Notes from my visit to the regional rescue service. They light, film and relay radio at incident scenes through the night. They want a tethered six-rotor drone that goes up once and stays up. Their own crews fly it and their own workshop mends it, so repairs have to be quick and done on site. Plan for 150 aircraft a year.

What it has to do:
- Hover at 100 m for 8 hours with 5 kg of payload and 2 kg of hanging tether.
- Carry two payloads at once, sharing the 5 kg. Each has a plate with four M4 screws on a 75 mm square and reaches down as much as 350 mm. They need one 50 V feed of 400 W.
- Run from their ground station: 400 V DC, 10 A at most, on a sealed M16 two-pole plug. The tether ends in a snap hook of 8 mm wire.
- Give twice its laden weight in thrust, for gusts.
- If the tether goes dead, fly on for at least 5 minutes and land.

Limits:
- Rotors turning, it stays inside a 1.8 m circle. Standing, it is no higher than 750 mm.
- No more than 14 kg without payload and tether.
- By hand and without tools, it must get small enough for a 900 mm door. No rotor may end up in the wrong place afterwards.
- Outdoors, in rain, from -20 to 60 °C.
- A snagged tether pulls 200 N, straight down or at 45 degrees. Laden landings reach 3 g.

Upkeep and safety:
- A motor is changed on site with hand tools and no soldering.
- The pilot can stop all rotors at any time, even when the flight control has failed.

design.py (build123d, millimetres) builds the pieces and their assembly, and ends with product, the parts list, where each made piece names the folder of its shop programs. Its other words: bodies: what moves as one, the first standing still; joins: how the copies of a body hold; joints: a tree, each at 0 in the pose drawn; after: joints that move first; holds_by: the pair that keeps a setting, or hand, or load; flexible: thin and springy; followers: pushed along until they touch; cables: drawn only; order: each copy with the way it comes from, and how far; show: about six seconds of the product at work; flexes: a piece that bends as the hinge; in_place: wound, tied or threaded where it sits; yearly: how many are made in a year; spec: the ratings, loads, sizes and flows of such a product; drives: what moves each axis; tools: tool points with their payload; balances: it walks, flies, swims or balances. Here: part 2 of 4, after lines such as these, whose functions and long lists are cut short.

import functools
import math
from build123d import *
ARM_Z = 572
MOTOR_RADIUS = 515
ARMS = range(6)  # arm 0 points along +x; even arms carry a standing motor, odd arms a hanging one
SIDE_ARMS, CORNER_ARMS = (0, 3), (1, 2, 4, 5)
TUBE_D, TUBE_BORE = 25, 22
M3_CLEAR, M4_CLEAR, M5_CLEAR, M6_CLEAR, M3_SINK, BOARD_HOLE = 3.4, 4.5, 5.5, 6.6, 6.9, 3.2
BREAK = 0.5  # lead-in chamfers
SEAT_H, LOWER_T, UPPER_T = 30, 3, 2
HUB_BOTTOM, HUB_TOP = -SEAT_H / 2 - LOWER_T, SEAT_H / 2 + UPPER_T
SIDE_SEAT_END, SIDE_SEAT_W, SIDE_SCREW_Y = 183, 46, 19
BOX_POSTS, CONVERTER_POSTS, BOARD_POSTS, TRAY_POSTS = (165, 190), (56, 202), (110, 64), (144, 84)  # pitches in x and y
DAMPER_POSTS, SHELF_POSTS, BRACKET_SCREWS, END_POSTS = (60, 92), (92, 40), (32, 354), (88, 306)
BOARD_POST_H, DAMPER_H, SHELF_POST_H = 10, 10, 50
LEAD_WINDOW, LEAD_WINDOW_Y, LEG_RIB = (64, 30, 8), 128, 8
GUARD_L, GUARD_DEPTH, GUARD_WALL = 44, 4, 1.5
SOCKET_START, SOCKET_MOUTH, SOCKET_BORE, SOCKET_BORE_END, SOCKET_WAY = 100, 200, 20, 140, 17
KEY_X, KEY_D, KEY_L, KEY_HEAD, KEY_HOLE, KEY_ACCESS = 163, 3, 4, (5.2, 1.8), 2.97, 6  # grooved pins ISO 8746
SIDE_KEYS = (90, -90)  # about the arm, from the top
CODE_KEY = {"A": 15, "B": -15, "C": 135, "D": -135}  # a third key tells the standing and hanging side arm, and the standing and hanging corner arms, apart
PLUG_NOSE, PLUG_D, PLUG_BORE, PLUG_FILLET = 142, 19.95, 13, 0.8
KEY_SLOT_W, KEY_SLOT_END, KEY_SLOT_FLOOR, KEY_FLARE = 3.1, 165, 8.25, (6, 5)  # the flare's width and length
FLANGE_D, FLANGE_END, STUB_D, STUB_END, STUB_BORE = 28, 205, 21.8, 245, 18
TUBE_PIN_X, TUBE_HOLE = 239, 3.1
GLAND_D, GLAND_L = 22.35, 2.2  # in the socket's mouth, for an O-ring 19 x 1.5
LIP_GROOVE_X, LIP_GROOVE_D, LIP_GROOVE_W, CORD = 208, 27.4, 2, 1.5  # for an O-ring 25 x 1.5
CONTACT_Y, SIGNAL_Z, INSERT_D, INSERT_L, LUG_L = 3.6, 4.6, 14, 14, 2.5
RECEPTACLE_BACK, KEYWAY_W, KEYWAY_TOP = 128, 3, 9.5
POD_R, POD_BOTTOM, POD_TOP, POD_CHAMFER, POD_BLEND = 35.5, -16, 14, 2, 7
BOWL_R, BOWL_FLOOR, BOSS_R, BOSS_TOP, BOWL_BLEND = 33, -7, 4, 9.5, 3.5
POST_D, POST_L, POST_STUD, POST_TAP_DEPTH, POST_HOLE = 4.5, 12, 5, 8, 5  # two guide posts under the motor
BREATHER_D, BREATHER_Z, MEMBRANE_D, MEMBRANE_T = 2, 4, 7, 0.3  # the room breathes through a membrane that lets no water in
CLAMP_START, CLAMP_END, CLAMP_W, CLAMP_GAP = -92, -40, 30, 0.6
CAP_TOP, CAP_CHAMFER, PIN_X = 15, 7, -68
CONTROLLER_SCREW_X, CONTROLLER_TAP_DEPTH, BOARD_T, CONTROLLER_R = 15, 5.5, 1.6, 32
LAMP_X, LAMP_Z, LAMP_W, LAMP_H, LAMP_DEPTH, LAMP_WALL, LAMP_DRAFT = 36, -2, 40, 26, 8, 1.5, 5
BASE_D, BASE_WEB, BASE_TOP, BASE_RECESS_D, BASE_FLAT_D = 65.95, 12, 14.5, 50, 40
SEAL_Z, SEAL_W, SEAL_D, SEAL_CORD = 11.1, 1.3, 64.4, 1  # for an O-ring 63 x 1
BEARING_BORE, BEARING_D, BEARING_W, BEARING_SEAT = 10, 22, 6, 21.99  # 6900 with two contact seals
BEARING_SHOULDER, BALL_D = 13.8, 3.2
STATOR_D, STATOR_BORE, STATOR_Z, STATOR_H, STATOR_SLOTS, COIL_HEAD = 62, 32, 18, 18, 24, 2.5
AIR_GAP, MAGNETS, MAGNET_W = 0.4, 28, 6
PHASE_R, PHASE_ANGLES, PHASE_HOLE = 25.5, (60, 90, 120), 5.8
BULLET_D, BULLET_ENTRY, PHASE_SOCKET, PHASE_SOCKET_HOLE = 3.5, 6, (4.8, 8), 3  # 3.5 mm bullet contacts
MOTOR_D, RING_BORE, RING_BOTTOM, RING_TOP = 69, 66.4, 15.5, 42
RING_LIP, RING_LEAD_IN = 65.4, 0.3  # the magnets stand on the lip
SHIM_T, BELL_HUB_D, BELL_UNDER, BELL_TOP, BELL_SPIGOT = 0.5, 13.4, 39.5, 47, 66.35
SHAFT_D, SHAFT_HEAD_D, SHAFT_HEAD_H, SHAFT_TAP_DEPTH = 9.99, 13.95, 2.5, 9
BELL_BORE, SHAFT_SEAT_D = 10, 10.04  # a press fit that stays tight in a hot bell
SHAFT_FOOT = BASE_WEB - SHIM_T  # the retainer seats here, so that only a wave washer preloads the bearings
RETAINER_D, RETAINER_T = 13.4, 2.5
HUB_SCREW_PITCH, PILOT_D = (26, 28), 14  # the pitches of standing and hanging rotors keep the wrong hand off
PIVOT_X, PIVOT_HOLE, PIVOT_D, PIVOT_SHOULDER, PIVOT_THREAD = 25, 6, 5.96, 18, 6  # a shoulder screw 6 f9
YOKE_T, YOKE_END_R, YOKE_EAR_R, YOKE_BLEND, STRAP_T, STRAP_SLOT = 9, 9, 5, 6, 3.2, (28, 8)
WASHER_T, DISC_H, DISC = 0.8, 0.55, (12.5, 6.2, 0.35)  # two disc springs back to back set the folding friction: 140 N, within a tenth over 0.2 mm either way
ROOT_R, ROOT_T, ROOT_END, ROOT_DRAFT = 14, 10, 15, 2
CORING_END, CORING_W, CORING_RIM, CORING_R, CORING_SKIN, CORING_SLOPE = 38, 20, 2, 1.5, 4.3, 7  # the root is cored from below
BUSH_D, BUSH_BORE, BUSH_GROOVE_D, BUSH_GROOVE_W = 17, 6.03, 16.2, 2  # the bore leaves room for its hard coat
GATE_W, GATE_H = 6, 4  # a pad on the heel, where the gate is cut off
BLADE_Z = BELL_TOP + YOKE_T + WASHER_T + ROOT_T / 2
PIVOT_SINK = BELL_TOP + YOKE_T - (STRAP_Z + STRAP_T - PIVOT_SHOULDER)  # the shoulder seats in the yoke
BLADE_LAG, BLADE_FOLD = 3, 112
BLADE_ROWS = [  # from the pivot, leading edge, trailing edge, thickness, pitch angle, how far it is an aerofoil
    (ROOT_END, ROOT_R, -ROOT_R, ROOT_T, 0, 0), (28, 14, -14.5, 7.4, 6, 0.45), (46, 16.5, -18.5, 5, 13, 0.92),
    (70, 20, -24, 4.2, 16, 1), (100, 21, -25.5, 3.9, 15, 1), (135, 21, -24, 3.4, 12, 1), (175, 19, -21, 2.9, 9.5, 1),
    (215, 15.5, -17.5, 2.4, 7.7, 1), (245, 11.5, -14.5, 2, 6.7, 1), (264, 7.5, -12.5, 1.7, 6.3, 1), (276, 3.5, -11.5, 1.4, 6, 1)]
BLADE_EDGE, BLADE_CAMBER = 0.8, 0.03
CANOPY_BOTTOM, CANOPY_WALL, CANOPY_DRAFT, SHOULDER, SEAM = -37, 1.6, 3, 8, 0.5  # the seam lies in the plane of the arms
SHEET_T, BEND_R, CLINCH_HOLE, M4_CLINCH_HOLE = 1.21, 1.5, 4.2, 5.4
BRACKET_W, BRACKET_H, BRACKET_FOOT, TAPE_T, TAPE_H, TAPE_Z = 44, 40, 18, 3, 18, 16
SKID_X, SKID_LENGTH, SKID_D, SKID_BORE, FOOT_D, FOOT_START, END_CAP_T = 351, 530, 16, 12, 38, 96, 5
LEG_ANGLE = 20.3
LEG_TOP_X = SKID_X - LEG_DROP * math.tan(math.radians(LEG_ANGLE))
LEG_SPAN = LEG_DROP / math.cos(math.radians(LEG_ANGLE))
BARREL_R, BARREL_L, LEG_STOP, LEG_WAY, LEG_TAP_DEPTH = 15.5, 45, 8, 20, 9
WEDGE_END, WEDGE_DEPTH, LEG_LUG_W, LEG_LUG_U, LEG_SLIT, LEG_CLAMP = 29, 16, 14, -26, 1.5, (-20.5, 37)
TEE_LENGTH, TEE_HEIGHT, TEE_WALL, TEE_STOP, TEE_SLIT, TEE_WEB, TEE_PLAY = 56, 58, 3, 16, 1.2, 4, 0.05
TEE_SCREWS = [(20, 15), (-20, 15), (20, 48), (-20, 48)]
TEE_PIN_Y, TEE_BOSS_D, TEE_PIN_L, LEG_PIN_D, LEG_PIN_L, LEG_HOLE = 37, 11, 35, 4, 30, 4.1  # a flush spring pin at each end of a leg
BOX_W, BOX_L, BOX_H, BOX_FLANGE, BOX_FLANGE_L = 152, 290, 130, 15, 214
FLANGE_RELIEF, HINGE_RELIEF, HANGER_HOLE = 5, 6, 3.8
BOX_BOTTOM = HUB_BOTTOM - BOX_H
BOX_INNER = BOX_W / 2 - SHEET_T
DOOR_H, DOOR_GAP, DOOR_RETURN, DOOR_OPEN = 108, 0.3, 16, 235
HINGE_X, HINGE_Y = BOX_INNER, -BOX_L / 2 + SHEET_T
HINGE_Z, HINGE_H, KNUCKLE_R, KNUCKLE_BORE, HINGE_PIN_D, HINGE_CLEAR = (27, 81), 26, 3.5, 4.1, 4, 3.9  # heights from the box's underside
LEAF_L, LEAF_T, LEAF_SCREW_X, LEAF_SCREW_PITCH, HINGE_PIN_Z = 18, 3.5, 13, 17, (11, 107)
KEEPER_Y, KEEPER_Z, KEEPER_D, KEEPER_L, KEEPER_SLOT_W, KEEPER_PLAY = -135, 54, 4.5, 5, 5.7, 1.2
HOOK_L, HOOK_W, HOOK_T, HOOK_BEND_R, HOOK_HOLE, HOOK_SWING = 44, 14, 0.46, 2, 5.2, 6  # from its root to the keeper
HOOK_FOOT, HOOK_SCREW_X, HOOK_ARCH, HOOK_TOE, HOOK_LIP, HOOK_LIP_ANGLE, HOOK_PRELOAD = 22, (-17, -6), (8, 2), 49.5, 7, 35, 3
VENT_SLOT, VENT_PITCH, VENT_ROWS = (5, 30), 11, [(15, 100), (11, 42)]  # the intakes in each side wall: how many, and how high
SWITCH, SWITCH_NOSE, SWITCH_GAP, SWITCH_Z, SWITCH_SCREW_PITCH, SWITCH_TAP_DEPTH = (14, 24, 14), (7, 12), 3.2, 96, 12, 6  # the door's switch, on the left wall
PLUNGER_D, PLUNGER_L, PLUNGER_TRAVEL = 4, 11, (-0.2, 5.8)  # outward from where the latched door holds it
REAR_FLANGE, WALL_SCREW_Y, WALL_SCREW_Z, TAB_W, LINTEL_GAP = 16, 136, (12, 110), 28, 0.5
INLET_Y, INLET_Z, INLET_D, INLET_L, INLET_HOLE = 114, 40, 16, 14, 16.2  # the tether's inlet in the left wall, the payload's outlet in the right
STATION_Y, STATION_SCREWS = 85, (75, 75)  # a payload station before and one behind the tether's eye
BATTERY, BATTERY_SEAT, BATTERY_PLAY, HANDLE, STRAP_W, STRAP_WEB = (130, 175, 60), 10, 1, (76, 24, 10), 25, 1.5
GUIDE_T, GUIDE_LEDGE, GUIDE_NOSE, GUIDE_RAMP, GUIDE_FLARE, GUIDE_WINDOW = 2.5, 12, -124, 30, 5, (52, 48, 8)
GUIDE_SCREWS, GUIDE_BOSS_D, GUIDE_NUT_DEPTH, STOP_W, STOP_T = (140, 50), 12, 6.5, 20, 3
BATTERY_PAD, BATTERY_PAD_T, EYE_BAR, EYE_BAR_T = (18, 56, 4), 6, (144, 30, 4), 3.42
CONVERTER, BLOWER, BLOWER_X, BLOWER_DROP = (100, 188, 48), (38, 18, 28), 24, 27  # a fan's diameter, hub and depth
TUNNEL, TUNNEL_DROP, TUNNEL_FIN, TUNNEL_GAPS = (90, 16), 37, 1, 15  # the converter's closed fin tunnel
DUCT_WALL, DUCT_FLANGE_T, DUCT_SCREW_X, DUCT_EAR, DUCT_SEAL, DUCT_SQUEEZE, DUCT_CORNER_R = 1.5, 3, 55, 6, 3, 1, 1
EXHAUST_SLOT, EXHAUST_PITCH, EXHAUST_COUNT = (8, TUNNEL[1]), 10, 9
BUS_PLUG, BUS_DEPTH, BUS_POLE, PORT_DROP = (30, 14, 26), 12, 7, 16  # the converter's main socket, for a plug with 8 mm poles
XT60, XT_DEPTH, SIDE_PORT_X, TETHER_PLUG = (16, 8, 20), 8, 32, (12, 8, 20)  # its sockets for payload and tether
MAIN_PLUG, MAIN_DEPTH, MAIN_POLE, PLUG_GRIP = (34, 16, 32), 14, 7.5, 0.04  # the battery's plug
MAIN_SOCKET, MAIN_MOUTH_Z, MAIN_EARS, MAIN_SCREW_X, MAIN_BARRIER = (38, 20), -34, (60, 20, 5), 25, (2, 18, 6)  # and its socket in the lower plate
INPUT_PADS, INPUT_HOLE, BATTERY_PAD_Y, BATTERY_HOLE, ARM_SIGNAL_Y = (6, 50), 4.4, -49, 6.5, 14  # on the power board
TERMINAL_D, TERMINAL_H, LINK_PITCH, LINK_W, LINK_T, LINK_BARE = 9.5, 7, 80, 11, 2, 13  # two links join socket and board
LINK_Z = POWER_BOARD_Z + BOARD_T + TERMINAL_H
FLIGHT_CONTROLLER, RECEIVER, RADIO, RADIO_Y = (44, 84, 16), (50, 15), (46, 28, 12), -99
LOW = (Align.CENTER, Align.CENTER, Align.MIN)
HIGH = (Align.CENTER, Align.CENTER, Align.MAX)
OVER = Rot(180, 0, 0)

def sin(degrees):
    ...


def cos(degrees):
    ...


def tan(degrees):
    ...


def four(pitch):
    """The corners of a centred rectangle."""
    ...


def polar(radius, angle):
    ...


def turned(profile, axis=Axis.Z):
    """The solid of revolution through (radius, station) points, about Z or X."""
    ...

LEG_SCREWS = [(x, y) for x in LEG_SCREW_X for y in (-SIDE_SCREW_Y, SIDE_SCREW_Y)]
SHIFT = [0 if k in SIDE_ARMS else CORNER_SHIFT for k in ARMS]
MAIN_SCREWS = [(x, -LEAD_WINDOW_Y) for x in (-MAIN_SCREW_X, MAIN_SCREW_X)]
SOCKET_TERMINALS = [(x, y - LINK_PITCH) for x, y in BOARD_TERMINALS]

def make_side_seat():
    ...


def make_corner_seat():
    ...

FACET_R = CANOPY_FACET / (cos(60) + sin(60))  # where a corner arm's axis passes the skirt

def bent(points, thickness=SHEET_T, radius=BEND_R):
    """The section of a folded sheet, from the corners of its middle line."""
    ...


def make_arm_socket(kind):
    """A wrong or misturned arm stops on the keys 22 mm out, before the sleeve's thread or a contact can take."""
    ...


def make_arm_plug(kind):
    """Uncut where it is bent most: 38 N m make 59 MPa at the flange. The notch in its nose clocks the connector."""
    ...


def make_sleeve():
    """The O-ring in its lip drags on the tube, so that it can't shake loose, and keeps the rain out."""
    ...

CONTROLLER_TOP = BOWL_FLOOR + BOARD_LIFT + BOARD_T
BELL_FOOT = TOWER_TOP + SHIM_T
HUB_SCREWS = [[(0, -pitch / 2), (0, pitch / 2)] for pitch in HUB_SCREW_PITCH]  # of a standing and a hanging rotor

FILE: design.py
def make_flux_ring():
    bore, lip, rim = RING_BORE / 2, RING_LIP / 2, MOTOR_D / 2
    with BuildPart() as part:
        add(turned([(lip, RING_BOTTOM), (rim, RING_BOTTOM), (rim, RING_TOP), (bore + RING_LEAD_IN, RING_TOP), (bore, RING_TOP - RING_LEAD_IN), (bore, STATOR_Z), (lip, STATOR_Z)]))
    return part.part


def make_shaft():
    """Its head holds the bell against the thrust, and centres the yoke. The shank passes freely through the bell, and leads the seat in."""
    shank, seat, head, top = SHAFT_D / 2, SHAFT_SEAT_D / 2, SHAFT_HEAD_D / 2, BELL_TOP + SHAFT_HEAD_H
    with BuildPart() as part:
        add(turned([(0, SHAFT_FOOT), (shank - BREAK, SHAFT_FOOT), (shank, SHAFT_FOOT + BREAK), (shank, BELL_FOOT), (seat, BELL_FOOT), (seat, BELL_TOP),
                    (head, BELL_TOP), (head, top - BREAK), (head - BREAK, top), (0, top)]))
        fillet(part.edges().filter_by(GeomType.CIRCLE).filter_by_position(Axis.Z, BELL_TOP, BELL_TOP).sort_by(SortBy.RADIUS)[0], BREAK)
        with Locations((0, 0, SHAFT_FOOT)):
            Cylinder(4 / 2, SHAFT_TAP_DEPTH, align=LOW, mode=Mode.SUBTRACT)
    return part.part


def make_retainer():
    with BuildPart() as part:
        Cylinder(RETAINER_D / 2, RETAINER_T, align=HIGH)
        Hole(M4_CLEAR / 2)
    return part.part


def make_stator():
    with BuildPart() as part:
        with BuildSketch():
            Circle(STATOR_D / 2)
            Circle(STATOR_D / 2 - 1.2, mode=Mode.SUBTRACT)
            with PolarLocations(STATOR_D / 2, STATOR_SLOTS, 180 / STATOR_SLOTS):
                Rectangle(4, 1.8, mode=Mode.SUBTRACT)
            Circle(21.5)
            Circle(STATOR_BORE / 2, mode=Mode.SUBTRACT)
        extrude(amount=STATOR_H)
        with PolarLocations(25.6, STATOR_SLOTS):
            with Locations((0, 0, STATOR_H / 2)):
                Box(8.8, 5.2, STATOR_H + 2 * COIL_HEAD)
    return part.part


def make_magnet_ring():
    """The magnets on their thin locating cage."""
    with BuildPart() as part:
        with BuildSketch():
            Circle(RING_BORE / 2 - 0.02)
            Circle(STATOR_D / 2 + AIR_GAP, mode=Mode.SUBTRACT)
        extrude(amount=STATOR_H)
        with PolarLocations(STATOR_D / 2 + 1, MAGNETS):
            Box(4, math.pi * STATOR_D / MAGNETS - MAGNET_W, STATOR_H - 1, align=LOW, mode=Mode.SUBTRACT)
    return part.part


# ---------------------------------------------------------------- propeller

PIVOTS = [(PIVOT_X, 0), (-PIVOT_X, 0)]


@functools.cache
def yoke_plan(hand):
    with BuildSketch() as plan:
        SlotCenterToCenter(2 * PIVOT_X, 2 * YOKE_END_R)
        SlotCenterToCenter(HUB_SCREW_PITCH[hand], 2 * YOKE_EAR_R, rotation=90)
        offset(amount=YOKE_BLEND)
        offset(amount=-YOKE_BLEND)
    return plan.sketch


def make_yoke(hand):
    """Its two screws stand beside the strap, so that the balanced propeller goes on and off as one."""
    with BuildPart() as part:
        with BuildSketch():
            add(yoke_plan(hand))
        extrude(amount=YOKE_T)
        Hole(PILOT_D / 2)
        with Locations(HUB_SCREWS[hand]):
            Hole(M4_CLEAR / 2)
        with Locations([(x, y, YOKE_T) for x, y in PIVOTS]):
            CounterBoreHole(5 / 2, PIVOT_HOLE / 2, PIVOT_SINK)
    return part.part


def make_strap():
    """Ties the two pivot screws together against the blades' pull."""
    with BuildPart() as part:
        with BuildSketch():
            SlotCenterToCenter(2 * PIVOT_X, 2 * YOKE_END_R)
            SlotOverall(*STRAP_SLOT, mode=Mode.SUBTRACT)
        extrude(amount=STRAP_T)
        with Locations(PIVOTS):
            Hole(PIVOT_HOLE / 2)
    return part.part


def blade_section(x, lead, trail, thickness, pitch, foil):
    """A section that passes from the root's flat bar to a cambered aerofoil with moulded lands at both edges."""
    land, upper, lower = foil * BLADE_EDGE + (1 - foil) * thickness, [], []
    for i in range(9):
        s = (1 - math.cos(math.pi * i / 8)) / 2
        depth = land + (thickness - land) * 2.6 * math.sqrt(s) * (1 - s)
        y = lead + (trail - lead) * s
        z = y * tan(pitch) + foil * BLADE_CAMBER * (lead - trail) * (4 * s * (1 - s) - 0.7)
        lower.append((x, y, z - depth / 2))
        upper.append((x, y + land * tan(ROOT_DRAFT) * (2 * s - 1), z + depth / 2))
    steps = [(1 - math.cos(math.pi * i / 8)) / 4 + i / 16 for i in range(9)] if foil else None
    return Face(Wire([Edge.make_spline([Vector(p) for p in upper], parameters=steps), Edge.make_line(upper[-1], lower[-1]),
                      Edge.make_spline([Vector(p) for p in lower[::-1]], parameters=steps), Edge.make_line(lower[0], upper[0])]))


def make_blade_bush():
    """Moulded into the root. The blade's 2.4 kN of pull at full speed bear on it with 14 MPa, and stress the eye round it to 50 MPa at most."""
    with BuildPart() as part:
        Cylinder(BUSH_D / 2, ROOT_T)
        Cylinder(BUSH_D / 2, BUSH_GROOVE_W, mode=Mode.SUBTRACT)
        Cylinder(BUSH_GROOVE_D / 2, BUSH_GROOVE_W)
        with Locations((0, 0, ROOT_T / 2), OVER * Pos(0, 0, ROOT_T / 2)):
            CounterSinkHole(BUSH_BORE / 2, BUSH_BORE / 2 + RING_LEAD_IN, counter_sink_angle=90)
    return part.part


@functools.cache
def blade_blank():
    top = ROOT_R - ROOT_T * tan(ROOT_DRAFT)
    with BuildPart() as part:
        loft([blade_section(*row) for row in BLADE_ROWS])
        with BuildSketch(Plane.YZ):
            Polygon((-ROOT_R, -ROOT_T / 2), (ROOT_R, -ROOT_T / 2), (top, ROOT_T / 2), (-top, ROOT_T / 2), align=None)
        extrude(amount=ROOT_END)
        with BuildSketch(Plane.YZ):
            Polygon((0, -ROOT_T / 2), (ROOT_R, -ROOT_T / 2), (top, ROOT_T / 2), (0, ROOT_T / 2), align=None)
        revolve(axis=Axis.Z, revolution_arc=180)
        with BuildSketch(Plane.XY.offset(-ROOT_T / 2)):
            Rectangle(ROOT_R, GATE_W, align=(Align.MAX, Align.CENTER))
        extrude(amount=GATE_H, taper=1)
    return part.part


def root_coring():
    """Leaves a skin and two rails, which carry the eye's pull into the blade."""
    with BuildPart() as part:
        with BuildSketch(Plane.XY.offset(-ROOT_T / 2 - 1)) as plan:
            with Locations((CORING_END / 2, 0)):
                Rectangle(CORING_END, CORING_W)
            fillet(plan.vertices().group_by(Axis.X)[-1], CORING_W / 3)
            Circle(BUSH_D / 2 + CORING_RIM, mode=Mode.SUBTRACT)
            fillet([v for v in plan.vertices() if v.X < BUSH_D], CORING_R)
        extrude(amount=ROOT_T, taper=ROOT_DRAFT)
        split(bisect_by=Plane((ROOT_END, 0, ROOT_T / 2 - CORING_SKIN)).rotated((0, CORING_SLOPE, 0)), keep=Keep.BOTTOM)
        fillet(part.faces().filter_by(GeomType.PLANE).sort_by(lambda face: face.normal_at().Z)[-1].edges(), 1)
    return part.part


@functools.cache
def make_anticlockwise_blade():
    """Blades are paired by their moment about the pivot, and each pair is balanced on its yoke."""
    with BuildPart() as part:
        add(blade_blank())
        add(root_coring(), mode=Mode.SUBTRACT)
        Hole(BUSH_GROOVE_D / 2)
        for side in (Location(), OVER):
            with Locations(side * Pos(0, 0, BUSH_GROOVE_W / 2)):
                Cylinder(BUSH_D / 2, ROOT_T, align=LOW, mode=Mode.SUBTRACT)
    return part.part


def make_clockwise_blade():
    """The hanging rotors take the other hand, so that the torques cancel."""
    with BuildPart() as part:
        add(mirror(make_anticlockwise_blade(), Plane.XZ, mode=Mode.PRIVATE))
    return part.part


# ---------------------------------------------------------------- landing gear

LEG_TAPS = [Rot(0, LEG_ANGLE, 0) * Pos(x - LEG_TOP_X, y, 0) for x, y in LEG_SCREWS]


@functools.cache
def barrel_plan():
    with BuildSketch() as plan:
        Circle(BARREL_R)
        with Locations((LEG_LUG_U / 2, 0)):
            RectangleRounded(-LEG_LUG_U, LEG_LUG_W, 2)
        fillet([v for v in plan.vertices() if abs(math.hypot(v.X, v.Y) - BARREL_R) < 0.01 and v.X < 0], 5)
    return plan.sketch


@functools.cache
def wedge_plan():
    with BuildSketch() as plan:
        with Locations(((LEG_LUG_U + WEDGE_END) / 2, 0)):
            Rectangle(WEDGE_END - LEG_LUG_U, SIDE_SEAT_W)
        chamfer(plan.vertices().group_by(Axis.X)[0], 6)
        fillet(plan.vertices().group_by(Axis.X)[-1], 3)
    return plan.sketch


def make_leg_socket():
    """Along the leg, with z up and x outward; its slanted top lies under the lower plate."""
    with BuildPart() as part:
        with BuildSketch(Plane.XY.offset(-WEDGE_DEPTH)):
            add(wedge_plan())
        extrude(amount=2 * WEDGE_DEPTH)
        with BuildSketch(Plane.XY.offset(-WEDGE_DEPTH)):
            add(barrel_plan())
        extrude(amount=WEDGE_DEPTH - BARREL_L)
        split(bisect_by=Plane.XY.rotated((0, LEG_ANGLE, 0)), keep=Keep.BOTTOM)
        with Locations(Pos(0, 0, -BARREL_L) * Rot(180, 0, 0)):
            CounterBoreHole(LEG_WAY / 2, TUBE_D / 2, BARREL_L - LEG_STOP)
            CounterSinkHole(LEG_WAY / 2, TUBE_D / 2 + BREAK, counter_sink_angle=90)
        Box(-LEG_LUG_U, LEG_SLIT, 3 * BARREL_L, align=(Align.MAX, Align.CENTER, Align.CENTER), mode=Mode.SUBTRACT)
        with Locations(Pos(LEG_CLAMP[0], 0, -LEG_CLAMP[1]) * Rot(90, 0, 0)):
            Cylinder(M4_CLEAR / 2, LEG_LUG_W, align=LOW, mode=Mode.SUBTRACT)
            Cylinder(4 / 2, LEG_LUG_W, align=HIGH, mode=Mode.SUBTRACT)
        with Locations(Pos(0, 0, -LEG_CLAMP[1]) * Rot(90, 0, 0)):
            Cylinder(LEG_PIN_D / 2, 2 * BARREL_R, mode=Mode.SUBTRACT)
        with Locations(LEG_TAPS):
            Hole(3 / 2, LEG_TAP_DEPTH)
    return part.part


def make_tee():
    """Skid along x, leg along y. It is slit from the top into the skid's bore, so that its screws close it on both tubes; a pin through the leg keeps it from turning."""
    skid, leg = SKID_D / 2 + TEE_WALL, TUBE_D / 2 + TEE_WALL
    with BuildPart() as part:
        Cylinder(skid, TEE_LENGTH, rotation=(0, 90, 0))
        chamfer(part.edges().filter_by(GeomType.CIRCLE), 1)
        add(turned([(0, 0), (skid - 1, 0), (leg, TEE_STOP), (leg, TEE_HEIGHT - 1), (leg - 1, TEE_HEIGHT), (0, TEE_HEIGHT)]), rotation=(-90, 0, 0))
        with BuildSketch() as web:
            Polygon((1.5 - TEE_LENGTH / 2, 0), (TEE_LENGTH / 2 - 1.5, 0), (TEE_LENGTH / 2 - 3, TEE_HEIGHT - 3), (3 - TEE_LENGTH / 2, TEE_HEIGHT - 3), align=None)
            fillet(web.vertices().group_by(Axis.Y)[-1], 6)
        extrude(amount=TEE_WEB, both=True)
        with Locations((0, TEE_PIN_Y)):
            Cylinder(TEE_BOSS_D / 2, TEE_PIN_L)
            Hole(LEG_PIN_D / 2)
        Cylinder(SKID_D / 2 + TEE_PLAY, TEE_LENGTH, rotation=(0, 90, 0), mode=Mode.SUBTRACT)
        with Locations(Pos(0, TEE_HEIGHT) * Rot(-90, 0, 0)):
            Hole(TUBE_D / 2 + TEE_PLAY, TEE_HEIGHT - TEE_STOP)
        Box(TEE_LENGTH, TEE_HEIGHT, TEE_SLIT, align=(Align.CENTER, Align.MIN, Align.CENTER), mode=Mode.SUBTRACT)
        with Locations(TEE_SCREWS):
            Hole(M3_CLEAR / 2)
    return part.part


def tube(outer, bore, length):
    with BuildPart() as part:
        Cylinder(outer / 2, length, align=LOW)
        Hole(bore / 2)
    return part.part


def make_foot_sleeve():
    return tube(FOOT_D, SKID_D, SKID_LENGTH / 2 - FOOT_START)


def make_end_cap():
    with BuildPart() as part:
        Cylinder(FOOT_D / 2, END_CAP_T, align=LOW)
        fillet(part.edges().sort_by(Axis.Z)[-1], 2.5)
        add(turned([(3.8, 0), (SKID_BORE / 2, 0), (SKID_BORE / 2, -10), (SKID_BORE / 2 - 1, -12), (4.2, -12)]))
    return part.part


# ---------------------------------------------------------------- box: heights from its underside

SIDE_VENTS = [((i - (count - 1) / 2) * VENT_PITCH, height) for count, height in VENT_ROWS for i in range(count)]
DUCT_Z, DUCT_L = BOX_H - TUNNEL_DROP, (BOX_L - CONVERTER[1]) / 2 - SHEET_T - DUCT_SEAL + DUCT_SQUEEZE
REAR_VENTS = [((i - (EXHAUST_COUNT - 1) / 2) * EXHAUST_PITCH, DUCT_Z) for i in range(EXHAUST_COUNT)]
DUCT_SCREWS = [(-DUCT_SCREW_X, 0), (DUCT_SCREW_X, 0)]
SWITCH_Y = HINGE_Y + SWITCH_GAP + SWITCH_NOSE[1] + SWITCH[1] / 2
SWITCH_SCREWS = [(SWITCH_Y + side * SWITCH_SCREW_PITCH / 2, SWITCH_Z) for side in (-1, 1)]
LEAF_SCREW_Z = [z + side * LEAF_SCREW_PITCH / 2 for z in HINGE_Z for side in (-1, 1)]
PAYLOAD_NUTS = [(x, y + side * STATION_Y) for side in (-1, 1) for x, y in four(STATION_SCREWS)]
GUIDE_X, GUIDE_GAP = BATTERY[0] / 2 + BATTERY_PLAY, BATTERY[2] + 2 * BATTERY_PLAY
GUIDE_H, STOP_Y = GUIDE_GAP + 2 * BATTERY_SEAT, BATTERY[1] / 2 + BATTERY_PAD_T
GUIDE_Z = SHEET_T + GUIDE_H / 2
SIDE_HOLES = [(WALL_SCREW_Y, z) for z in WALL_SCREW_Z] + [(y, GUIDE_Z + z) for y, z in four(GUIDE_SCREWS)]
HOOK_Y = KEEPER_Y + HOOK_L
BOX_FRONT = HINGE_Y + HINGE_CLEAR
RETURN_X = -BOX_INNER + KEEPER_PLAY  # the outer face of the door's return


def make_box():
    """Floor, sides and top flanges. The front of the left side runs on to the door's face."""
    side, top = BOX_W / 2 - SHEET_T / 2, BOX_H - SHEET_T / 2
    with BuildPart() as part:
        with BuildSketch(Plane.XZ):
            add(bent([(-BOX_W / 2 - BOX_FLANGE, top), (-side, top), (-side, SHEET_T / 2), (side, SHEET_T / 2), (side, top), (BOX_W / 2 + BOX_FLANGE, top)]))
        extrude(amount=BOX_L / 2, both=True)
        with Locations([(0, way * (BOX_FLANGE_L / 2 + BOX_L / 2), BOX_H - FLANGE_RELIEF) for way in (-1, 1)]):
            Box(2 * BOX_W, BOX_L, 10, align=LOW, mode=Mode.SUBTRACT)
        with Locations((BOX_W / 2 - HINGE_RELIEF, BOX_FRONT, 0)):
            Box(BOX_FLANGE, BOX_FLANGE, 2 * BOX_H, align=(Align.MIN, Align.MAX, Align.CENTER), mode=Mode.SUBTRACT)
        with BuildSketch():
            with Locations(PAYLOAD_NUTS):
                Circle(M4_CLINCH_HOLE / 2)
            Circle(M6_CLEAR / 2)
        extrude(amount=SHEET_T, mode=Mode.SUBTRACT)
        with Locations([(x, y, BOX_H) for x, y in four(BOX_POSTS)]):
            Hole(HANGER_HOLE / 2, 2 * SHEET_T)
        with BuildSketch(Plane.YZ):
            with Locations(SIDE_VENTS):
                SlotOverall(VENT_SLOT[1], VENT_SLOT[0], rotation=90)
            with Locations(SIDE_HOLES):
                Circle(HANGER_HOLE / 2)
            with Locations((INLET_Y, INLET_Z)):
                Circle(INLET_HOLE / 2)
        extrude(amount=BOX_W, both=True, mode=Mode.SUBTRACT)
        with BuildSketch(Plane.YZ):
            with Locations([(HINGE_Y + LEAF_SCREW_X, z) for z in LEAF_SCREW_Z]):
                Circle(M3_CLEAR / 2)
        extrude(amount=BOX_W, mode=Mode.SUBTRACT)
        with BuildSketch(Plane.YZ):
            with Locations([(HOOK_Y - x, KEEPER_Z) for x in HOOK_SCREW_X]):
                Circle(CLINCH_HOLE / 2)
            with Locations(SWITCH_SCREWS):
                Circle(M3_CLEAR / 2)
            with Locations((KEEPER_Y - 10, KEEPER_Z)):
                SlotCenterToCenter(20, KEEPER_SLOT_W)
        extrude(amount=-BOX_W, mode=Mode.SUBTRACT)
    return part.part


REAR_Z = (SHEET_T + BEND_R + 0.3, BOX_H - FLANGE_RELIEF)


def end_tabs():
    """The two tabs by which an end of the box is screwed to the hub."""
    back, top = BOX_L / 2 - SHEET_T / 2, BOX_H - SHEET_T / 2
    with BuildPart() as part:
        with BuildSketch(*[Plane.YZ.offset(x) for x, _ in four(END_POSTS)[2:]]):
            add(bent([(back, REAR_Z[1]), (back, top), (BOX_L / 2 + BOX_FLANGE, top)]))
        extrude(amount=TAB_W / 2, both=True)
        with Locations([(x, y, BOX_H) for x, y in four(END_POSTS)[2:]]):
            Hole(HANGER_HOLE / 2, SHEET_T)
    return part.part

def make_rear_wall():
    """It takes a slanting tether's pull from the floor up to the hub, and comes off with its duct to reach the plugs behind the converter."""
    side, back = BOX_INNER - SHEET_T / 2, BOX_L / 2 - SHEET_T / 2
    with BuildPart() as part:
        with BuildSketch(Plane.XY.offset(REAR_Z[0])):
            add(bent([(-side, BOX_L / 2 - REAR_FLANGE), (-side, back), (side, back), (side, BOX_L / 2 - REAR_FLANGE)]))
        extrude(amount=REAR_Z[1] - REAR_Z[0])
        add(end_tabs())
        with BuildSketch(Plane.XZ):
            with Locations(REAR_VENTS):
                SlotOverall(EXHAUST_SLOT[1], EXHAUST_SLOT[0], rotation=90)
            with Locations((0, DUCT_Z)), Locations(DUCT_SCREWS):
                Circle(M3_CLEAR / 2)
        extrude(amount=-BOX_L, mode=Mode.SUBTRACT)
        with BuildSketch(Plane.YZ):
            with Locations([(WALL_SCREW_Y, z) for z in WALL_SCREW_Z]):
                Circle(CLINCH_HOLE / 2)
        extrude(amount=BOX_W, both=True, mode=Mode.SUBTRACT)
    return part.part


def duct_section(wall):
    with BuildSketch() as section:
        RectangleRounded(TUNNEL[0] + 2 * wall, TUNNEL[1] + 2 * wall, DUCT_CORNER_R + wall)
        RectangleRounded(*TUNNEL, DUCT_CORNER_R, mode=Mode.SUBTRACT)
    return section.sketch


def make_exhaust_duct():
    """Stands on the rear wall, and leads the converter's 180 W of heat out through it. The fans draw their 8 litres a second in through the sides,
    past the battery, which so stays within 3 C of the air outside."""
    with BuildPart() as part:
        extrude(duct_section(DUCT_WALL), amount=DUCT_L)
        with BuildSketch(Plane.XY.offset(DUCT_L)):
            add(duct_section(DUCT_SEAL))
        extrude(amount=-DUCT_WALL)
        with BuildSketch():
            RectangleRounded(2 * (DUCT_SCREW_X + DUCT_EAR), TUNNEL[1] + 2 * DUCT_SEAL, DUCT_EAR)
            RectangleRounded(*TUNNEL, DUCT_CORNER_R, mode=Mode.SUBTRACT)
        extrude(amount=DUCT_FLANGE_T)
        with Locations(DUCT_SCREWS):
            Hole(HANGER_HOLE / 2)
    return part.part


LINTEL_W, LINTEL_Z = 2 * (BOX_INNER - LINTEL_GAP), DOOR_H + LINTEL_GAP


def make_lintel():
    """Closes the front above the door, which must swing under the skirt."""
    with BuildPart() as part:
        with Locations((0, BOX_L / 2, LINTEL_Z)):
            Box(LINTEL_W, SHEET_T, REAR_Z[1] - LINTEL_Z, align=(Align.CENTER, Align.MAX, Align.MIN))
        add(end_tabs())
    return part.part


DOOR_Z = (SHEET_T + DOOR_GAP + 1, DOOR_H)


def make_door():
    front, side = -BOX_L / 2 + SHEET_T / 2, RETURN_X + SHEET_T / 2
    with BuildPart() as part:
        with BuildSketch(Plane.XY.offset(DOOR_Z[0])):
            add(bent([(side, -BOX_L / 2 + DOOR_RETURN), (side, front), (HINGE_X - HINGE_CLEAR, front)]))
        extrude(amount=DOOR_Z[1] - DOOR_Z[0])
        with Locations([Pos(HINGE_X - LEAF_SCREW_X, -BOX_L / 2, z) * Rot(90, 0, 0) for z in LEAF_SCREW_Z]):
            Hole(M3_CLEAR / 2, 2 * SHEET_T)
        with Locations(Pos(RETURN_X, KEEPER_Y, KEEPER_Z) * Rot(0, -90, 0)):
            Hole(M3_CLEAR / 2, 2 * SHEET_T)
    return part.part


def make_hinge_leaf():
    """Half a hinge, its pin along z. The same piece, turned over, serves door and wall."""
    with BuildPart() as part:
        with Locations((-HINGE_CLEAR - 1, 0, 0)):
            Box(LEAF_L - HINGE_CLEAR - 1, LEAF_T, HINGE_H, align=(Align.MAX, Align.MIN, Align.CENTER))
        with BuildSketch():
            Circle(KNUCKLE_R)
            Rectangle(HINGE_CLEAR + 2, LEAF_T, align=(Align.MAX, Align.MIN))
        extrude(amount=HINGE_H / 2)
        Hole(KNUCKLE_BORE / 2)
        with Locations([Pos(-LEAF_SCREW_X, 0, side * LEAF_SCREW_PITCH / 2) * Rot(90, 0, 0) for side in (-1, 1)]):
            Hole(3 / 2, LEAF_T)
    return part.part


CLIP_Z = (HINGE_Z[0] - HINGE_H / 2 - 0.9, HINGE_Z[1] + HINGE_H / 2 + 0.2)
CLIP_GROOVE_D, CLIP_GROOVE_W = 3.2, 0.7  # for DIN 6799 3.2


def make_hinge_pin():
    with BuildPart() as part:
        with Locations((0, 0, HINGE_PIN_Z[0])):
            Cylinder(HINGE_PIN_D / 2, HINGE_PIN_Z[1] - HINGE_PIN_Z[0], align=LOW)
        chamfer(part.edges().filter_by(GeomType.CIRCLE), BREAK)
        for z in CLIP_Z:
            add(turned([(CLIP_GROOVE_D / 2, z), (HINGE_PIN_D, z), (HINGE_PIN_D, z + CLIP_GROOVE_W), (CLIP_GROOVE_D / 2, z + CLIP_GROOVE_W)]), mode=Mode.SUBTRACT)
    return part.part


HOOK_LINE = [(x, z + HOOK_T / 2) for x, z in (
    (-HOOK_FOOT, 0), (0, 0), HOOK_ARCH, (HOOK_TOE, 0), (HOOK_TOE + HOOK_LIP * cos(HOOK_LIP_ANGLE), HOOK_LIP * sin(HOOK_LIP_ANGLE)))]


def make_hook():
    """A leaf spring with its root at the origin. The closing door's keeper lifts its lip and snaps into its eye; a finger under the lip frees it."""
    with BuildPart() as part:
        with BuildSketch(Plane.XZ):
            add(bent(HOOK_LINE, HOOK_T, HOOK_BEND_R))
        extrude(amount=HOOK_W / 2, both=True)
        with Locations([(x, 0) for x in HOOK_SCREW_X]):
            Hole(M3_CLEAR / 2)
        with Locations((HOOK_L, 0)):
            Hole(HOOK_HOLE / 2)
    return part.part


def make_battery_guide():
    """The right side of the battery's bay, from its middle height: a channel with a flared mouth and an end stop. Turned over, it is the left."""
    back, end, throat, half = GUIDE_X + GUIDE_T, STOP_Y + STOP_T, GUIDE_NOSE + GUIDE_RAMP, GUIDE_GAP / 2
    with BuildPart() as part:
        with BuildSketch(Plane.YZ.offset(GUIDE_X - GUIDE_LEDGE)):
            Polygon((GUIDE_NOSE, GUIDE_H / 2 - 1), (throat, half), (end, half), (end, half + GUIDE_T), (throat, half + GUIDE_T), (throat, GUIDE_H / 2), (GUIDE_NOSE, GUIDE_H / 2), align=None)
            mirror(about=Plane.XZ)
        extrude(amount=GUIDE_LEDGE + GUIDE_T)
        with BuildSketch():
            Polygon((GUIDE_X + GUIDE_FLARE, GUIDE_NOSE), (GUIDE_X + GUIDE_FLARE + 2, GUIDE_NOSE), (back, throat), (back, end),
                    (GUIDE_X, end), (GUIDE_X, throat), align=None)
        extrude(amount=GUIDE_H / 2, both=True)
        with Locations((GUIDE_X, STOP_Y, 0)):
            Box(STOP_W, STOP_T, GUIDE_GAP + 2 * GUIDE_T, align=(Align.MAX, Align.MIN, Align.CENTER))
        with BuildSketch(Plane.YZ.offset(GUIDE_X)):
            with GridLocations(GUIDE_WINDOW[0] + 10, 0, 2, 1):
                RectangleRounded(*GUIDE_WINDOW)
            with Locations((STRAP_WEB - BATTERY[1] / 2, 0)):
                RectangleRounded(2 * GUIDE_RAMP, STRAP_W + 6, 2, align=(Align.MAX, Align.CENTER))
            with GridLocations(0, GUIDE_H, 1, 2):
                Rectangle(EYE_BAR[1] + 2, 2 * (EYE_BAR_T + 1))
        extrude(amount=BOX_INNER - GUIDE_X, mode=Mode.SUBTRACT)
        with Locations(Plane.YZ.offset(GUIDE_X)):
            with Locations(four(GUIDE_SCREWS)):
                Cylinder(GUIDE_BOSS_D / 2, BOX_INNER - GUIDE_X, align=LOW)
                Cylinder(HANGER_HOLE / 2, BOX_INNER - GUIDE_X, align=LOW, mode=Mode.SUBTRACT)
        with BuildSketch(Plane.YZ.offset(GUIDE_X)):
            with Locations(four(GUIDE_SCREWS)):
                RegularPolygon(5.8 / 2, 6, major_radius=False, rotation=30)
        extrude(amount=GUIDE_NUT_DEPTH, mode=Mode.SUBTRACT)
    return part.part


def make_battery_pad():
    """On a guide's end stop."""
    with BuildPart() as part:
        with BuildSketch():
            RectangleRounded(*BATTERY_PAD)
        extrude(amount=BATTERY_PAD_T)
    return part.part


def make_eye_bar():
    """Lies across the floor, and takes the tether's pull to the side walls."""
    with BuildPart() as part:
        with BuildSketch():
            RectangleRounded(*EYE_BAR)
        extrude(amount=EYE_BAR_T)
        Hole(M6_CLEAR / 2)
    return part.part


# ---------------------------------------------------------------- bought parts

def screw(kind, d, length):
    """A socket screw: "cap" ISO 4762, "button" ISO 7380 or "sunk" ISO 10642."""
    key = {"cap": {2.5: 2, 3: 2.5, 4: 3}, "button": {2.5: 1.5, 3: 2, 4: 2.5, 5: 3, 6: 4}, "sunk": {3: 2}}[kind][d]
    head = {"cap": [(d / 2, 0), (0.75 * d + 0.5, 0), (0.75 * d + 0.5, 0.9 * d), (0.65 * d + 0.5, d), (0, d)],
            "button": [(d / 2, 0), (min(0.95 * d, 5.25), 0), (min(0.95 * d, 5.25), 0.08 * d), (0.75 * d, 0.36 * d), (0.42 * d, 0.55 * d), (0, 0.55 * d)],
            "sunk": [(d / 2, -0.62 * d), (1.12 * d, 0), (0, 0)]}[kind]
    with BuildPart() as part:
        add(turned([(0, -length), (0.38 * d, -length), (d / 2, 0.12 * d - length), *head]))
        with BuildSketch(Plane.XY.offset(head[-1][1])):
            RegularPolygon(key / 2, 6, major_radius=False)
        extrude(amount=-0.4 * d, mode=Mode.SUBTRACT)
    return part.part


def hexagon(across, bore, height):
    with BuildPart() as part:
        with BuildSketch():
            RegularPolygon(across / 2, 6, major_radius=False)
            Circle(bore / 2, mode=Mode.SUBTRACT)
        extrude(amount=height)
    return part.part


def lock_nut(d, across, flats, height):
    """ISO 10511."""
    with BuildPart() as part:
        add(hexagon(across, d, flats))
        add(turned([(d / 2, flats), (0.47 * across, flats), (0.4 * across, height), (d / 2, height)]))
    return part.part


def bearing_ring(inner):
    """Half of a bearing; the balls are drawn as a ring on the outer half"""
    pitch = (BEARING_D + BEARING_BORE) / 2
    with BuildPart() as part:
        add(tube(BEARING_SHOULDER, BEARING_BORE, BEARING_W) if inner else tube(BEARING_D, BEARING_SHOULDER + 0.4, BEARING_W))
        with Locations((0, 0, BEARING_W / 2)):
            Torus(pitch / 2, BALL_D / 2 + (0.03 if inner else 0), mode=Mode.SUBTRACT if inner else Mode.ADD)
    return part.part


def make_pivot_screw():
    with BuildPart() as part:
        add(turned([(0, -PIVOT_SHOULDER - PIVOT_THREAD), (2.5, -PIVOT_SHOULDER - PIVOT_THREAD), (2.5, -PIVOT_SHOULDER), (PIVOT_D / 2, -PIVOT_SHOULDER),
                    (PIVOT_D / 2, 0), (5, 0), (5, 2), (4.4, 2.6), (0, 2.6)]))
        with BuildSketch(Plane.XY.offset(2.6)):
            RegularPolygon(1.5, 6, major_radius=False)
        extrude(amount=-2.2, mode=Mode.SUBTRACT)
    return part.part


def make_disc_spring():
    """At its fitted height."""
    outer, bore, thickness = DISC[0] / 2, DISC[1] / 2, DISC[2]
    return turned([(outer, 0), (outer, thickness), (bore, DISC_H), (bore, DISC_H - thickness)])


def o_ring(inner, outer, cord=CORD):
    """Drawn into the two diameters that squeeze it."""
    with BuildPart() as part:
        with BuildSketch(Plane.XZ):
            with Locations(((inner + outer) / 4, 0)):
                Circle(cord / 2)
        revolve(axis=Axis.Z)
    return part.part


CONTACTS = [(-CONTACT_Y, 0), (CONTACT_Y, 0)]


def make_key_pin():
    """Its grooves are drawn plain"""
    head, height = KEY_HEAD[0] / 2, KEY_HEAD[1]
    with BuildPart() as part:
        add(turned([(0, -KEY_L), (KEY_D / 2, -KEY_L), (KEY_D / 2, 0), (head, 0), (head, height), (0, height)]))
        fillet(part.edges().filter_by(GeomType.CIRCLE).sort_by(Axis.Z)[-1], height - 0.2)
    return part.part


def make_arm_receptacle():
    """Its flange stops on the socket's shoulder, and its rib runs in the keyway."""
    with BuildPart() as part:
        with BuildSketch(Plane.YZ.offset(SOCKET_BORE_END)):
            Circle(SOCKET_BORE / 2 - 0.05)
        extrude(amount=PLUG_NOSE - SOCKET_BORE_END - 0.3)
        chamfer(part.faces().sort_by(Axis.X)[0].edges(), 0.3)
        with BuildSketch(Plane.YZ.offset(SOCKET_BORE_END)):
            Circle(SOCKET_WAY / 2 - 0.05)
            Rectangle(KEYWAY_TOP - 0.2, KEYWAY_W - 0.05, align=(Align.MIN, Align.CENTER))
        extrude(amount=RECEPTACLE_BACK - SOCKET_BORE_END)
        with Locations(Plane.YZ.offset(PLUG_NOSE)):
            with Locations(CONTACTS):
                Hole(4 / 2, 8)
            with GridLocations(2.5, 1, 3, 1):
                with Locations((0, SIGNAL_Z)):
                    Hole(1 / 2, 6)
    return part.part


def make_arm_insert():
    """It stops on the plug's shoulder, with its lug in the notch."""
    with BuildPart() as part:
        with BuildSketch(Plane.YZ.offset(PLUG_NOSE)):
            Circle(INSERT_D / 2 - 0.05)
        extrude(amount=INSERT_L)
        with Locations((PLUG_NOSE, 0, 0)):
            Box(LUG_L, KEY_SLOT_FLOOR - 0.2, KEY_SLOT_W - 0.05, align=(Align.MIN, Align.MIN, Align.CENTER))
        with Locations(Plane.YZ.offset(PLUG_NOSE)):
            with Locations(CONTACTS):
                Cylinder(4 / 2, 7, align=HIGH)
            with GridLocations(2.5, 1, 3, 1):
                with Locations((0, SIGNAL_Z)):
                    Cylinder(1 / 2, 5, align=HIGH)
    return part.part


def arm_tube(shift):
    """Bought cut and drilled in one jig, so that its four holes clock the motor to the plug's keys."""
    with BuildPart() as part:
        with BuildSketch(Plane.YZ.offset(FLANGE_END + shift)):
            Circle(TUBE_D / 2)
            Circle(TUBE_BORE / 2, mode=Mode.SUBTRACT)
        extrude(amount=MOTOR_RADIUS + CLAMP_END - FLANGE_END - shift)
        with Locations(*[Pos(MOTOR_RADIUS + PIN_X, 0, 0) * side for side in (Location(), OVER)], *[Rot(angle, 0, 0) * Pos(TUBE_PIN_X + shift, 0, 0) for angle in SIDE_KEYS]):
            Cylinder(TUBE_HOLE / 2, TUBE_D, align=LOW, mode=Mode.SUBTRACT)
    return part.part


def make_leg_tube():
    """Bought cut and drilled, for the tee's pin and, square to it, the socket's."""
    with BuildPart() as part:
        add(tube(TUBE_D, TUBE_BORE, LEG_SPAN - LEG_STOP - TEE_STOP))
        with Locations(Pos(0, 0, TEE_PIN_Y - TEE_STOP) * Rot(0, 90, 0), Pos(0, 0, LEG_SPAN - TEE_STOP - LEG_CLAMP[1]) * Rot(90, 0, 0)):
            Cylinder(LEG_HOLE / 2, 2 * TUBE_D, mode=Mode.SUBTRACT)
    return part.part


def make_phase_pin():
    """Glued into the motor base from below; the winding's end is drawn through it and soldered at its tip."""
    tip, sleeve = CONTROLLER_TOP + PHASE_SOCKET[1] - BULLET_ENTRY, PHASE_HOLE / 2 - 0.03
    return turned([(0, tip), (BULLET_D / 2 - BREAK, tip), (BULLET_D / 2, tip + BREAK), (BULLET_D / 2, BOSS_TOP - 4), (sleeve + 1, BOSS_TOP - 4),
                   (sleeve + 1, BOSS_TOP), (sleeve, BOSS_TOP), (sleeve, BASE_TOP), (0, BASE_TOP)])


def make_phase_socket():
    spigot, rim, top = PHASE_SOCKET_HOLE / 2 - 0.05, PHASE_SOCKET[0] / 2, PHASE_SOCKET[1]
    return turned([(0, 0.2 - BOARD_T), (spigot, 0.2 - BOARD_T), (spigot, 0), (rim, 0), (rim, top), (BULLET_D / 2 + 0.4, top), (BULLET_D / 2, top - 0.4), (BULLET_D / 2, 1), (0, 1)])


def make_guide_post():
    """Hangs from z = 0 by its stud."""
    post, foot = POST_D / 2, -POST_L
    return turned([(0, POST_STUD), (1.5, POST_STUD), (1.5, 0), (post, 0), (post, foot + BREAK), (post - BREAK, foot), (1.5, foot), (1.5, foot + POST_TAP_DEPTH), (0, foot + POST_TAP_DEPTH)])


def make_membrane():
    """Stuck on the wall of the controller's room, over the breather."""
    with BuildPart() as part:
        with BuildSketch(Plane.XZ):
            with Locations((0, BREATHER_Z)):
                Circle(MEMBRANE_D / 2)
        extrude(amount=BOWL_R)
        Cylinder(BOWL_R, 2 * POD_TOP, mode=Mode.INTERSECT)
        Cylinder(BOWL_R - MEMBRANE_T, 2 * POD_TOP, mode=Mode.SUBTRACT)
    return part.part


def make_damper():
    with BuildPart() as part:
        add(turned([(0, -7), (1.5, -7), (1.5, 0), (5, 0), (5, 2), (4, DAMPER_H / 2), (5, DAMPER_H - 2), (5, DAMPER_H), (1.5, DAMPER_H), (1.5, DAMPER_H - 5), (0, DAMPER_H - 5)]))
    return part.part


def case(size, corner):
    with BuildPart() as part:
        with BuildSketch():
            RectangleRounded(size[0], size[1], corner)
        extrude(amount=size[2])
        chamfer(part.faces().sort_by(Axis.Z)[-1].edges(), 1)
    return part.part


def make_flight_controller():
    with BuildPart() as part:
        add(case(FLIGHT_CONTROLLER, 4))
        with Locations((0, 0, FLIGHT_CONTROLLER[2])):
            with GridLocations(18, 10, 2, 5):
                Box(12, 4.5, 6, mode=Mode.SUBTRACT)
    return part.part


def make_receiver():
    with BuildPart() as part:
        Cylinder(RECEIVER[0] / 2, RECEIVER[1], align=LOW)
        fillet(part.edges().sort_by(Axis.Z)[-1], 5)
    return part.part


def make_radio():
    with BuildPart() as part:
        add(case(RADIO, 3))
        with Locations((14, 0, RADIO[2])):
            Cone(4, 3, 32, align=LOW)
    return part.part


POWER_PORT, PAYLOAD_PORT = (Pos(x, CONVERTER[1] / 2 - depth, -PORT_DROP) * Rot(-90, 0, 0) for x, depth in ((0, BUS_DEPTH), (SIDE_PORT_X, XT_DEPTH)))
TETHER_PORT = Pos(-SIDE_PORT_X, CONVERTER[1] / 2, -PORT_DROP) * Rot(-90, 0, 0)


def recess(plug):
    """A socket's mouth; its sprung contacts are drawn as a tight fit"""
    return case((plug[0] - PLUG_GRIP, plug[1] - PLUG_GRIP, plug[2]), 3)


def make_power_plug():
    with BuildPart() as part:
        add(case(BUS_PLUG, 3))
        with Locations((-BUS_POLE, 0), (BUS_POLE, 0)):
            Hole(6.6 / 2)
    return part.part


def make_converter():
    """Hangs from z = 0 by two end flanges. Two fans at the front blow through its fin tunnel; the sockets for tether, bus and payload lie behind, over the tunnel's mouth."""
    fin_pitch = TUNNEL[0] / TUNNEL_GAPS
    with BuildPart() as part:
        Box(*CONVERTER, align=HIGH)
        Box(CONVERTER_POSTS[0] + 14, CONVERTER_POSTS[1] + 10, 2, align=HIGH)
        with Locations(four(CONVERTER_POSTS)):
            Hole(HANGER_HOLE / 2)
        with Locations((0, CONVERTER[1] / 2, -TUNNEL_DROP)), GridLocations(fin_pitch, 1, TUNNEL_GAPS, 1):
            Box(fin_pitch - TUNNEL_FIN, CONVERTER[1] - BLOWER[2] + 1, TUNNEL[1], align=(Align.CENTER, Align.MAX, Align.CENTER), mode=Mode.SUBTRACT)
        with Locations([Pos(x, -CONVERTER[1] / 2, -BLOWER_DROP) * Rot(-90, 0, 0) for x in (-BLOWER_X, BLOWER_X)]):
            add(tube(*BLOWER), mode=Mode.SUBTRACT)
        for port, plug in ((POWER_PORT, BUS_PLUG), (PAYLOAD_PORT, XT60)):
            with Locations(port):
                add(recess(plug), mode=Mode.SUBTRACT)
        with Locations(TETHER_PORT):
            Hole(TETHER_PLUG[0] / 2, TETHER_PLUG[1] + 1)
    return part.part


def make_tether_plug():
    thread, reach, length = TETHER_PLUG
    return turned([(0, -reach), (thread / 2, -reach), (thread / 2, 0), (7.5, 0), (7.5, 10), (6, 10), (4, length), (0, length)])


MAIN_PORT = Pos(0, 0, MAIN_MOUTH_Z + MAIN_DEPTH) * OVER


def make_battery_socket():
    """Its ears lie on the lower plate, and its mouth hangs through into the box. A barrier stands between its two screw terminals."""
    with BuildPart() as part:
        with Locations((0, 0, MAIN_MOUTH_Z)):
            add(case((*MAIN_SOCKET, LINK_Z - MAIN_MOUTH_Z), 3))
        with Locations((0, 0, LINK_Z)):
            Box(*MAIN_BARRIER, align=LOW)
            with Locations([(x, y + LEAD_WINDOW_Y) for x, y in SOCKET_TERMINALS]):
                Hole(5 / 2, TERMINAL_H + 1)
        with Locations((0, 0, -SEAT_H / 2)):
            add(case(MAIN_EARS, 3))
        with Locations([(x, 0) for x, _ in MAIN_SCREWS]):
            Hole(3 / 2)
        with Locations(MAIN_PORT):
            add(recess(MAIN_PLUG), mode=Mode.SUBTRACT)
    return part.part


def make_battery_terminal():
    spigot, rim = BATTERY_HOLE / 2 - 0.05, TERMINAL_D / 2
    return turned([(2.5, 0.2 - BOARD_T), (spigot, 0.2 - BOARD_T), (spigot, 0), (rim, 0), (rim, TERMINAL_H), (2.5, TERMINAL_H)])


def make_battery_link():
    """Braid with pressed ends, sleeved between them."""
    with BuildPart() as part:
        with BuildSketch():
            SlotCenterToCenter(LINK_PITCH, LINK_W, rotation=90)
        extrude(amount=LINK_T)
        with BuildSketch(Plane.XZ):
            with Locations((0, LINK_T / 2)):
                RectangleRounded(LINK_W + 1, LINK_T + 1, 0.5)
        extrude(amount=LINK_PITCH / 2 - LINK_BARE, both=True)
        with GridLocations(0, LINK_PITCH, 1, 2):
            Hole(M5_CLEAR / 2)
    return part.part


def make_door_switch():
    """Its nose lies along z, which starts at the latched door."""
    nose, body = SWITCH_GAP, SWITCH_GAP + SWITCH_NOSE[1]
    with BuildPart() as part:
        with Locations((0, 0, body)):
            add(case((SWITCH[0], SWITCH[2], SWITCH[1]), 1.5))
            Cylinder(SWITCH_NOSE[0] / 2, SWITCH_NOSE[1], align=HIGH)
        with Locations([Pos(-SWITCH[0] / 2, 0, y - HINGE_Y) * Rot(0, -90, 0) for y, _ in SWITCH_SCREWS]):
            Hole(3 / 2, SWITCH_TAP_DEPTH)
        bore, front, back = PLUNGER_D / 2 + 0.05, PLUNGER_L - 1 - PLUNGER_TRAVEL[1], PLUNGER_L - PLUNGER_TRAVEL[0]
        add(turned([(0, nose), (bore, nose), (bore, front), (bore + 0.5, front), (bore + 0.5, back), (0, back)]), mode=Mode.SUBTRACT)
    return part.part


def make_plunger():
    stem = PLUNGER_D / 2
    with BuildPart() as part:
        add(turned([(0, 0), (stem, 0), (stem, PLUNGER_L - 1), (stem + 0.5, PLUNGER_L - 1), (stem + 0.5, PLUNGER_L), (0, PLUNGER_L)]))
        fillet(part.edges().filter_by(GeomType.CIRCLE).sort_by(Axis.Z)[0], stem - 0.5)
    return part.part


def make_duct_seal():
    """Drawn into the converter's face, which squeezes it by a third."""
    with BuildPart() as part:
        extrude(duct_section(DUCT_SEAL), amount=DUCT_SEAL)
    return part.part


def make_battery():
    """With a pull handle under the strap."""
    with BuildPart() as part:
        Box(*BATTERY, align=LOW)
        fillet(part.edges().filter_by(Axis.Y), 4)
        with BuildSketch(Plane.XY.offset(5)):
            with Locations((0, -BATTERY[1] / 2)):
                RectangleRounded(HANDLE[0], 2 * HANDLE[1], 10)
                RectangleRounded(HANDLE[0] - 6, 2 * HANDLE[1] - 6, 7, mode=Mode.SUBTRACT)
        extrude(amount=HANDLE[2])
    return part.part


def make_battery_strap():
    """Runs round the outside of the guides, where it stays when the battery is out, and closes across the battery's front, behind the door."""
    width, front, back = 2 * (GUIDE_X + GUIDE_T), -BATTERY[1] / 2, STOP_Y + STOP_T
    with BuildPart() as part:
        with BuildSketch():
            with Locations((0, (front + back) / 2)):
                RectangleRounded(width + 2 * STRAP_WEB, back - front + 2 * STRAP_WEB, STRAP_WEB)
                Rectangle(width, back - front, mode=Mode.SUBTRACT)
        extrude(amount=STRAP_W / 2, both=True)
    return part.part


def make_eye_nut():
    with BuildPart() as part:
        Cylinder(8.5, 9, align=HIGH)
        with Locations((0, 0, -18)):
            Torus(11, 3, rotation=(90, 0, 0))
        Hole(3, 9)
    return part.part


def panel_connector(inlet):
    """Sealed; the inlet has shrouded pins, the outlet has sockets."""
    with BuildPart() as part:
        add(turned([(0, INLET_L), (INLET_D / 2, INLET_L), (INLET_D / 2, 0), (11, 0), (11, -2), (9, -2), (9, -12), (0, -12)]))
        if inlet:
            with Locations((0, 0, -3)):
                Cylinder(7, 9, align=HIGH, mode=Mode.SUBTRACT)
        with Locations((-3, 0, -3), (3, 0, -3)):
            Cylinder(1, 7 if inlet else 9, align=HIGH, mode=Mode.ADD if inlet else Mode.SUBTRACT)
    return part.part


def make_edge_guard():
    with BuildPart() as part:
        with Locations((0, -GUARD_WALL, 0)):
            Box(GUARD_L, GUARD_DEPTH + GUARD_WALL, LOWER_T + 2 * GUARD_WALL, align=(Align.CENTER, Align.MIN, Align.CENTER))
        Box(GUARD_L, GUARD_DEPTH, LOWER_T, align=(Align.CENTER, Align.MIN, Align.CENTER), mode=Mode.SUBTRACT)
    return part.part


def make_bracket_tape():
    with BuildPart() as part:
        Box(BRACKET_W, TAPE_H, TAPE_T, align=LOW)
    return part.part


def make_e_clip():
    with BuildPart() as part:
        add(tube(7, CLIP_GROOVE_D, 0.6))
        Box(7, 2.7, 2, align=(Align.MIN, Align.CENTER, Align.CENTER), mode=Mode.SUBTRACT)
    return part.part


def clinch_nut(d, shank, body, height, reach=0.9):
    return turned([(d / 2, -reach), (shank / 2, -reach), (shank / 2, 0), (body / 2, 0), (body / 2, height), (d / 2, height)])


# ---------------------------------------------------------------- places

HUB = Pos(0, 0, ARM_Z)
BOX = HUB * Pos(0, 0, BOX_BOTTOM)
LEVEL = [HUB * Rot(0, 0, 60 * k) for k in ARMS]
JOINT = [LEVEL[k] * Pos(SHIFT[k], 0, 0) for k in ARMS]
ROLL = [OVER if k % 2 else Location() for k in ARMS]
POD = [LEVEL[k] * Pos(MOTOR_RADIUS, 0, 0) * ROLL[k] for k in ARMS]
LAMP = [pod * Location(Plane.YZ.offset(LAMP_X)) for pod in POD]
ROTOR = [pod * Rot(0, 0, 90) for pod in POD]
PIVOT = [[rotor * Rot(0, 0, 180 * i) * Pos(PIVOT_X, 0, BLADE_Z) for i in (0, 1)] for rotor in ROTOR]
BLADE = [[PIVOT[k][i] * Rot(0, 0, BLADE_LAG * (1 - 2 * i)) * ROLL[k] for i in (0, 1)] for k in ARMS]
LEG = [HUB * Rot(0, 0, 60 * k) * Pos(LEG_TOP_X, 0, HUB_BOTTOM) * Rot(0, -LEG_ANGLE, 0) for k in SIDE_ARMS]
TEE = [leg * Pos(0, 0, -LEG_SPAN) * Location(Plane.YZ) for leg in LEG]
SKID_END = [Pos(x, 0, FOOT_D / 2) * Rot(way, 0, 0) for x in (SKID_X, -SKID_X) for way in (90, -90)]
DOOR_LEAF = [BOX * Pos(HINGE_X, HINGE_Y, z) for z in HINGE_Z]
LATCH = BOX * Location(Plane((-BOX_W / 2, HOOK_Y, KEEPER_Z), x_dir=(0, -1, 0), z_dir=(-1, 0, 0)))
DOOR_SWITCH = BOX * Pos(SWITCH[0] / 2 - BOX_INNER, HINGE_Y, SWITCH_Z) * Rot(-90, 0, 0)
DUCT = BOX * Pos(0, BOX_L / 2 - SHEET_T, DUCT_Z) * Rot(90, 0, 0)
ENDS = [HUB * Rot(0, 0, turn) for turn in (180, 0)]
WALLS = [BOX * Pos(side * BOX_W / 2, 0, 0) * Rot(0, side * 90, 0) for side in (-1, 1)]  # left and right, with z outward
GUIDES = [BOX * Pos(0, 0, GUIDE_Z) * Rot(0, turn, 0) for turn in (180, 0)]
MAIN = HUB * Pos(0, -LEAD_WINDOW_Y, 0)
TRAY_TOP = HUB_TOP + UPPER_T
DECK_Z, SHELF_Z = TRAY_TOP + DAMPER_H, TRAY_TOP + SHELF_POST_H


def collar_place(k):
    along = Vector(*polar(1, 60 * k))
    normal = Vector(math.copysign(cos(45) * cos(CANOPY_DRAFT), along.X), math.copysign(sin(45) * cos(CANOPY_DRAFT), along.Y), sin(CANOPY_DRAFT))
    return HUB * Location(Plane(along * FACET_R, x_dir=normal - along * normal.dot(along), z_dir=along))


def down(base, points, z):
    """Places of screws that point down from height z, and of what stands on it."""
    return [base * Pos(x, y, z) for x, y in points]


def up(base, points, z):
    return [base * Pos(x, y, z) * OVER for x, y in points]


def on_wall(side, points, depth=0, inward=False):
    """Places at (y, height) on the box's left (0) or right (1) wall, so deep under its outside."""
    return [WALLS[side] * Pos((1 - 2 * side) * z, y, -depth) * (OVER if inward else Location()) for y, z in points]


if __name__ == "__main__":
    side_seat, corner_seat, sleeve, key = make_side_seat(), make_corner_seat(), make_sleeve(), make_key_pin()
    socket, plug = ({kind: make(kind) for kind in CODE_KEY} for make in (make_arm_socket, make_arm_plug))
    receptacle, insert = make_arm_receptacle(), make_arm_insert()

    plug_ring, lip_ring, pod_ring = o_ring(PLUG_D, GLAND_D), o_ring(TUBE_D, LIP_GROOVE_D), o_ring(SEAL_D, 2 * BOWL_R, SEAL_CORD)
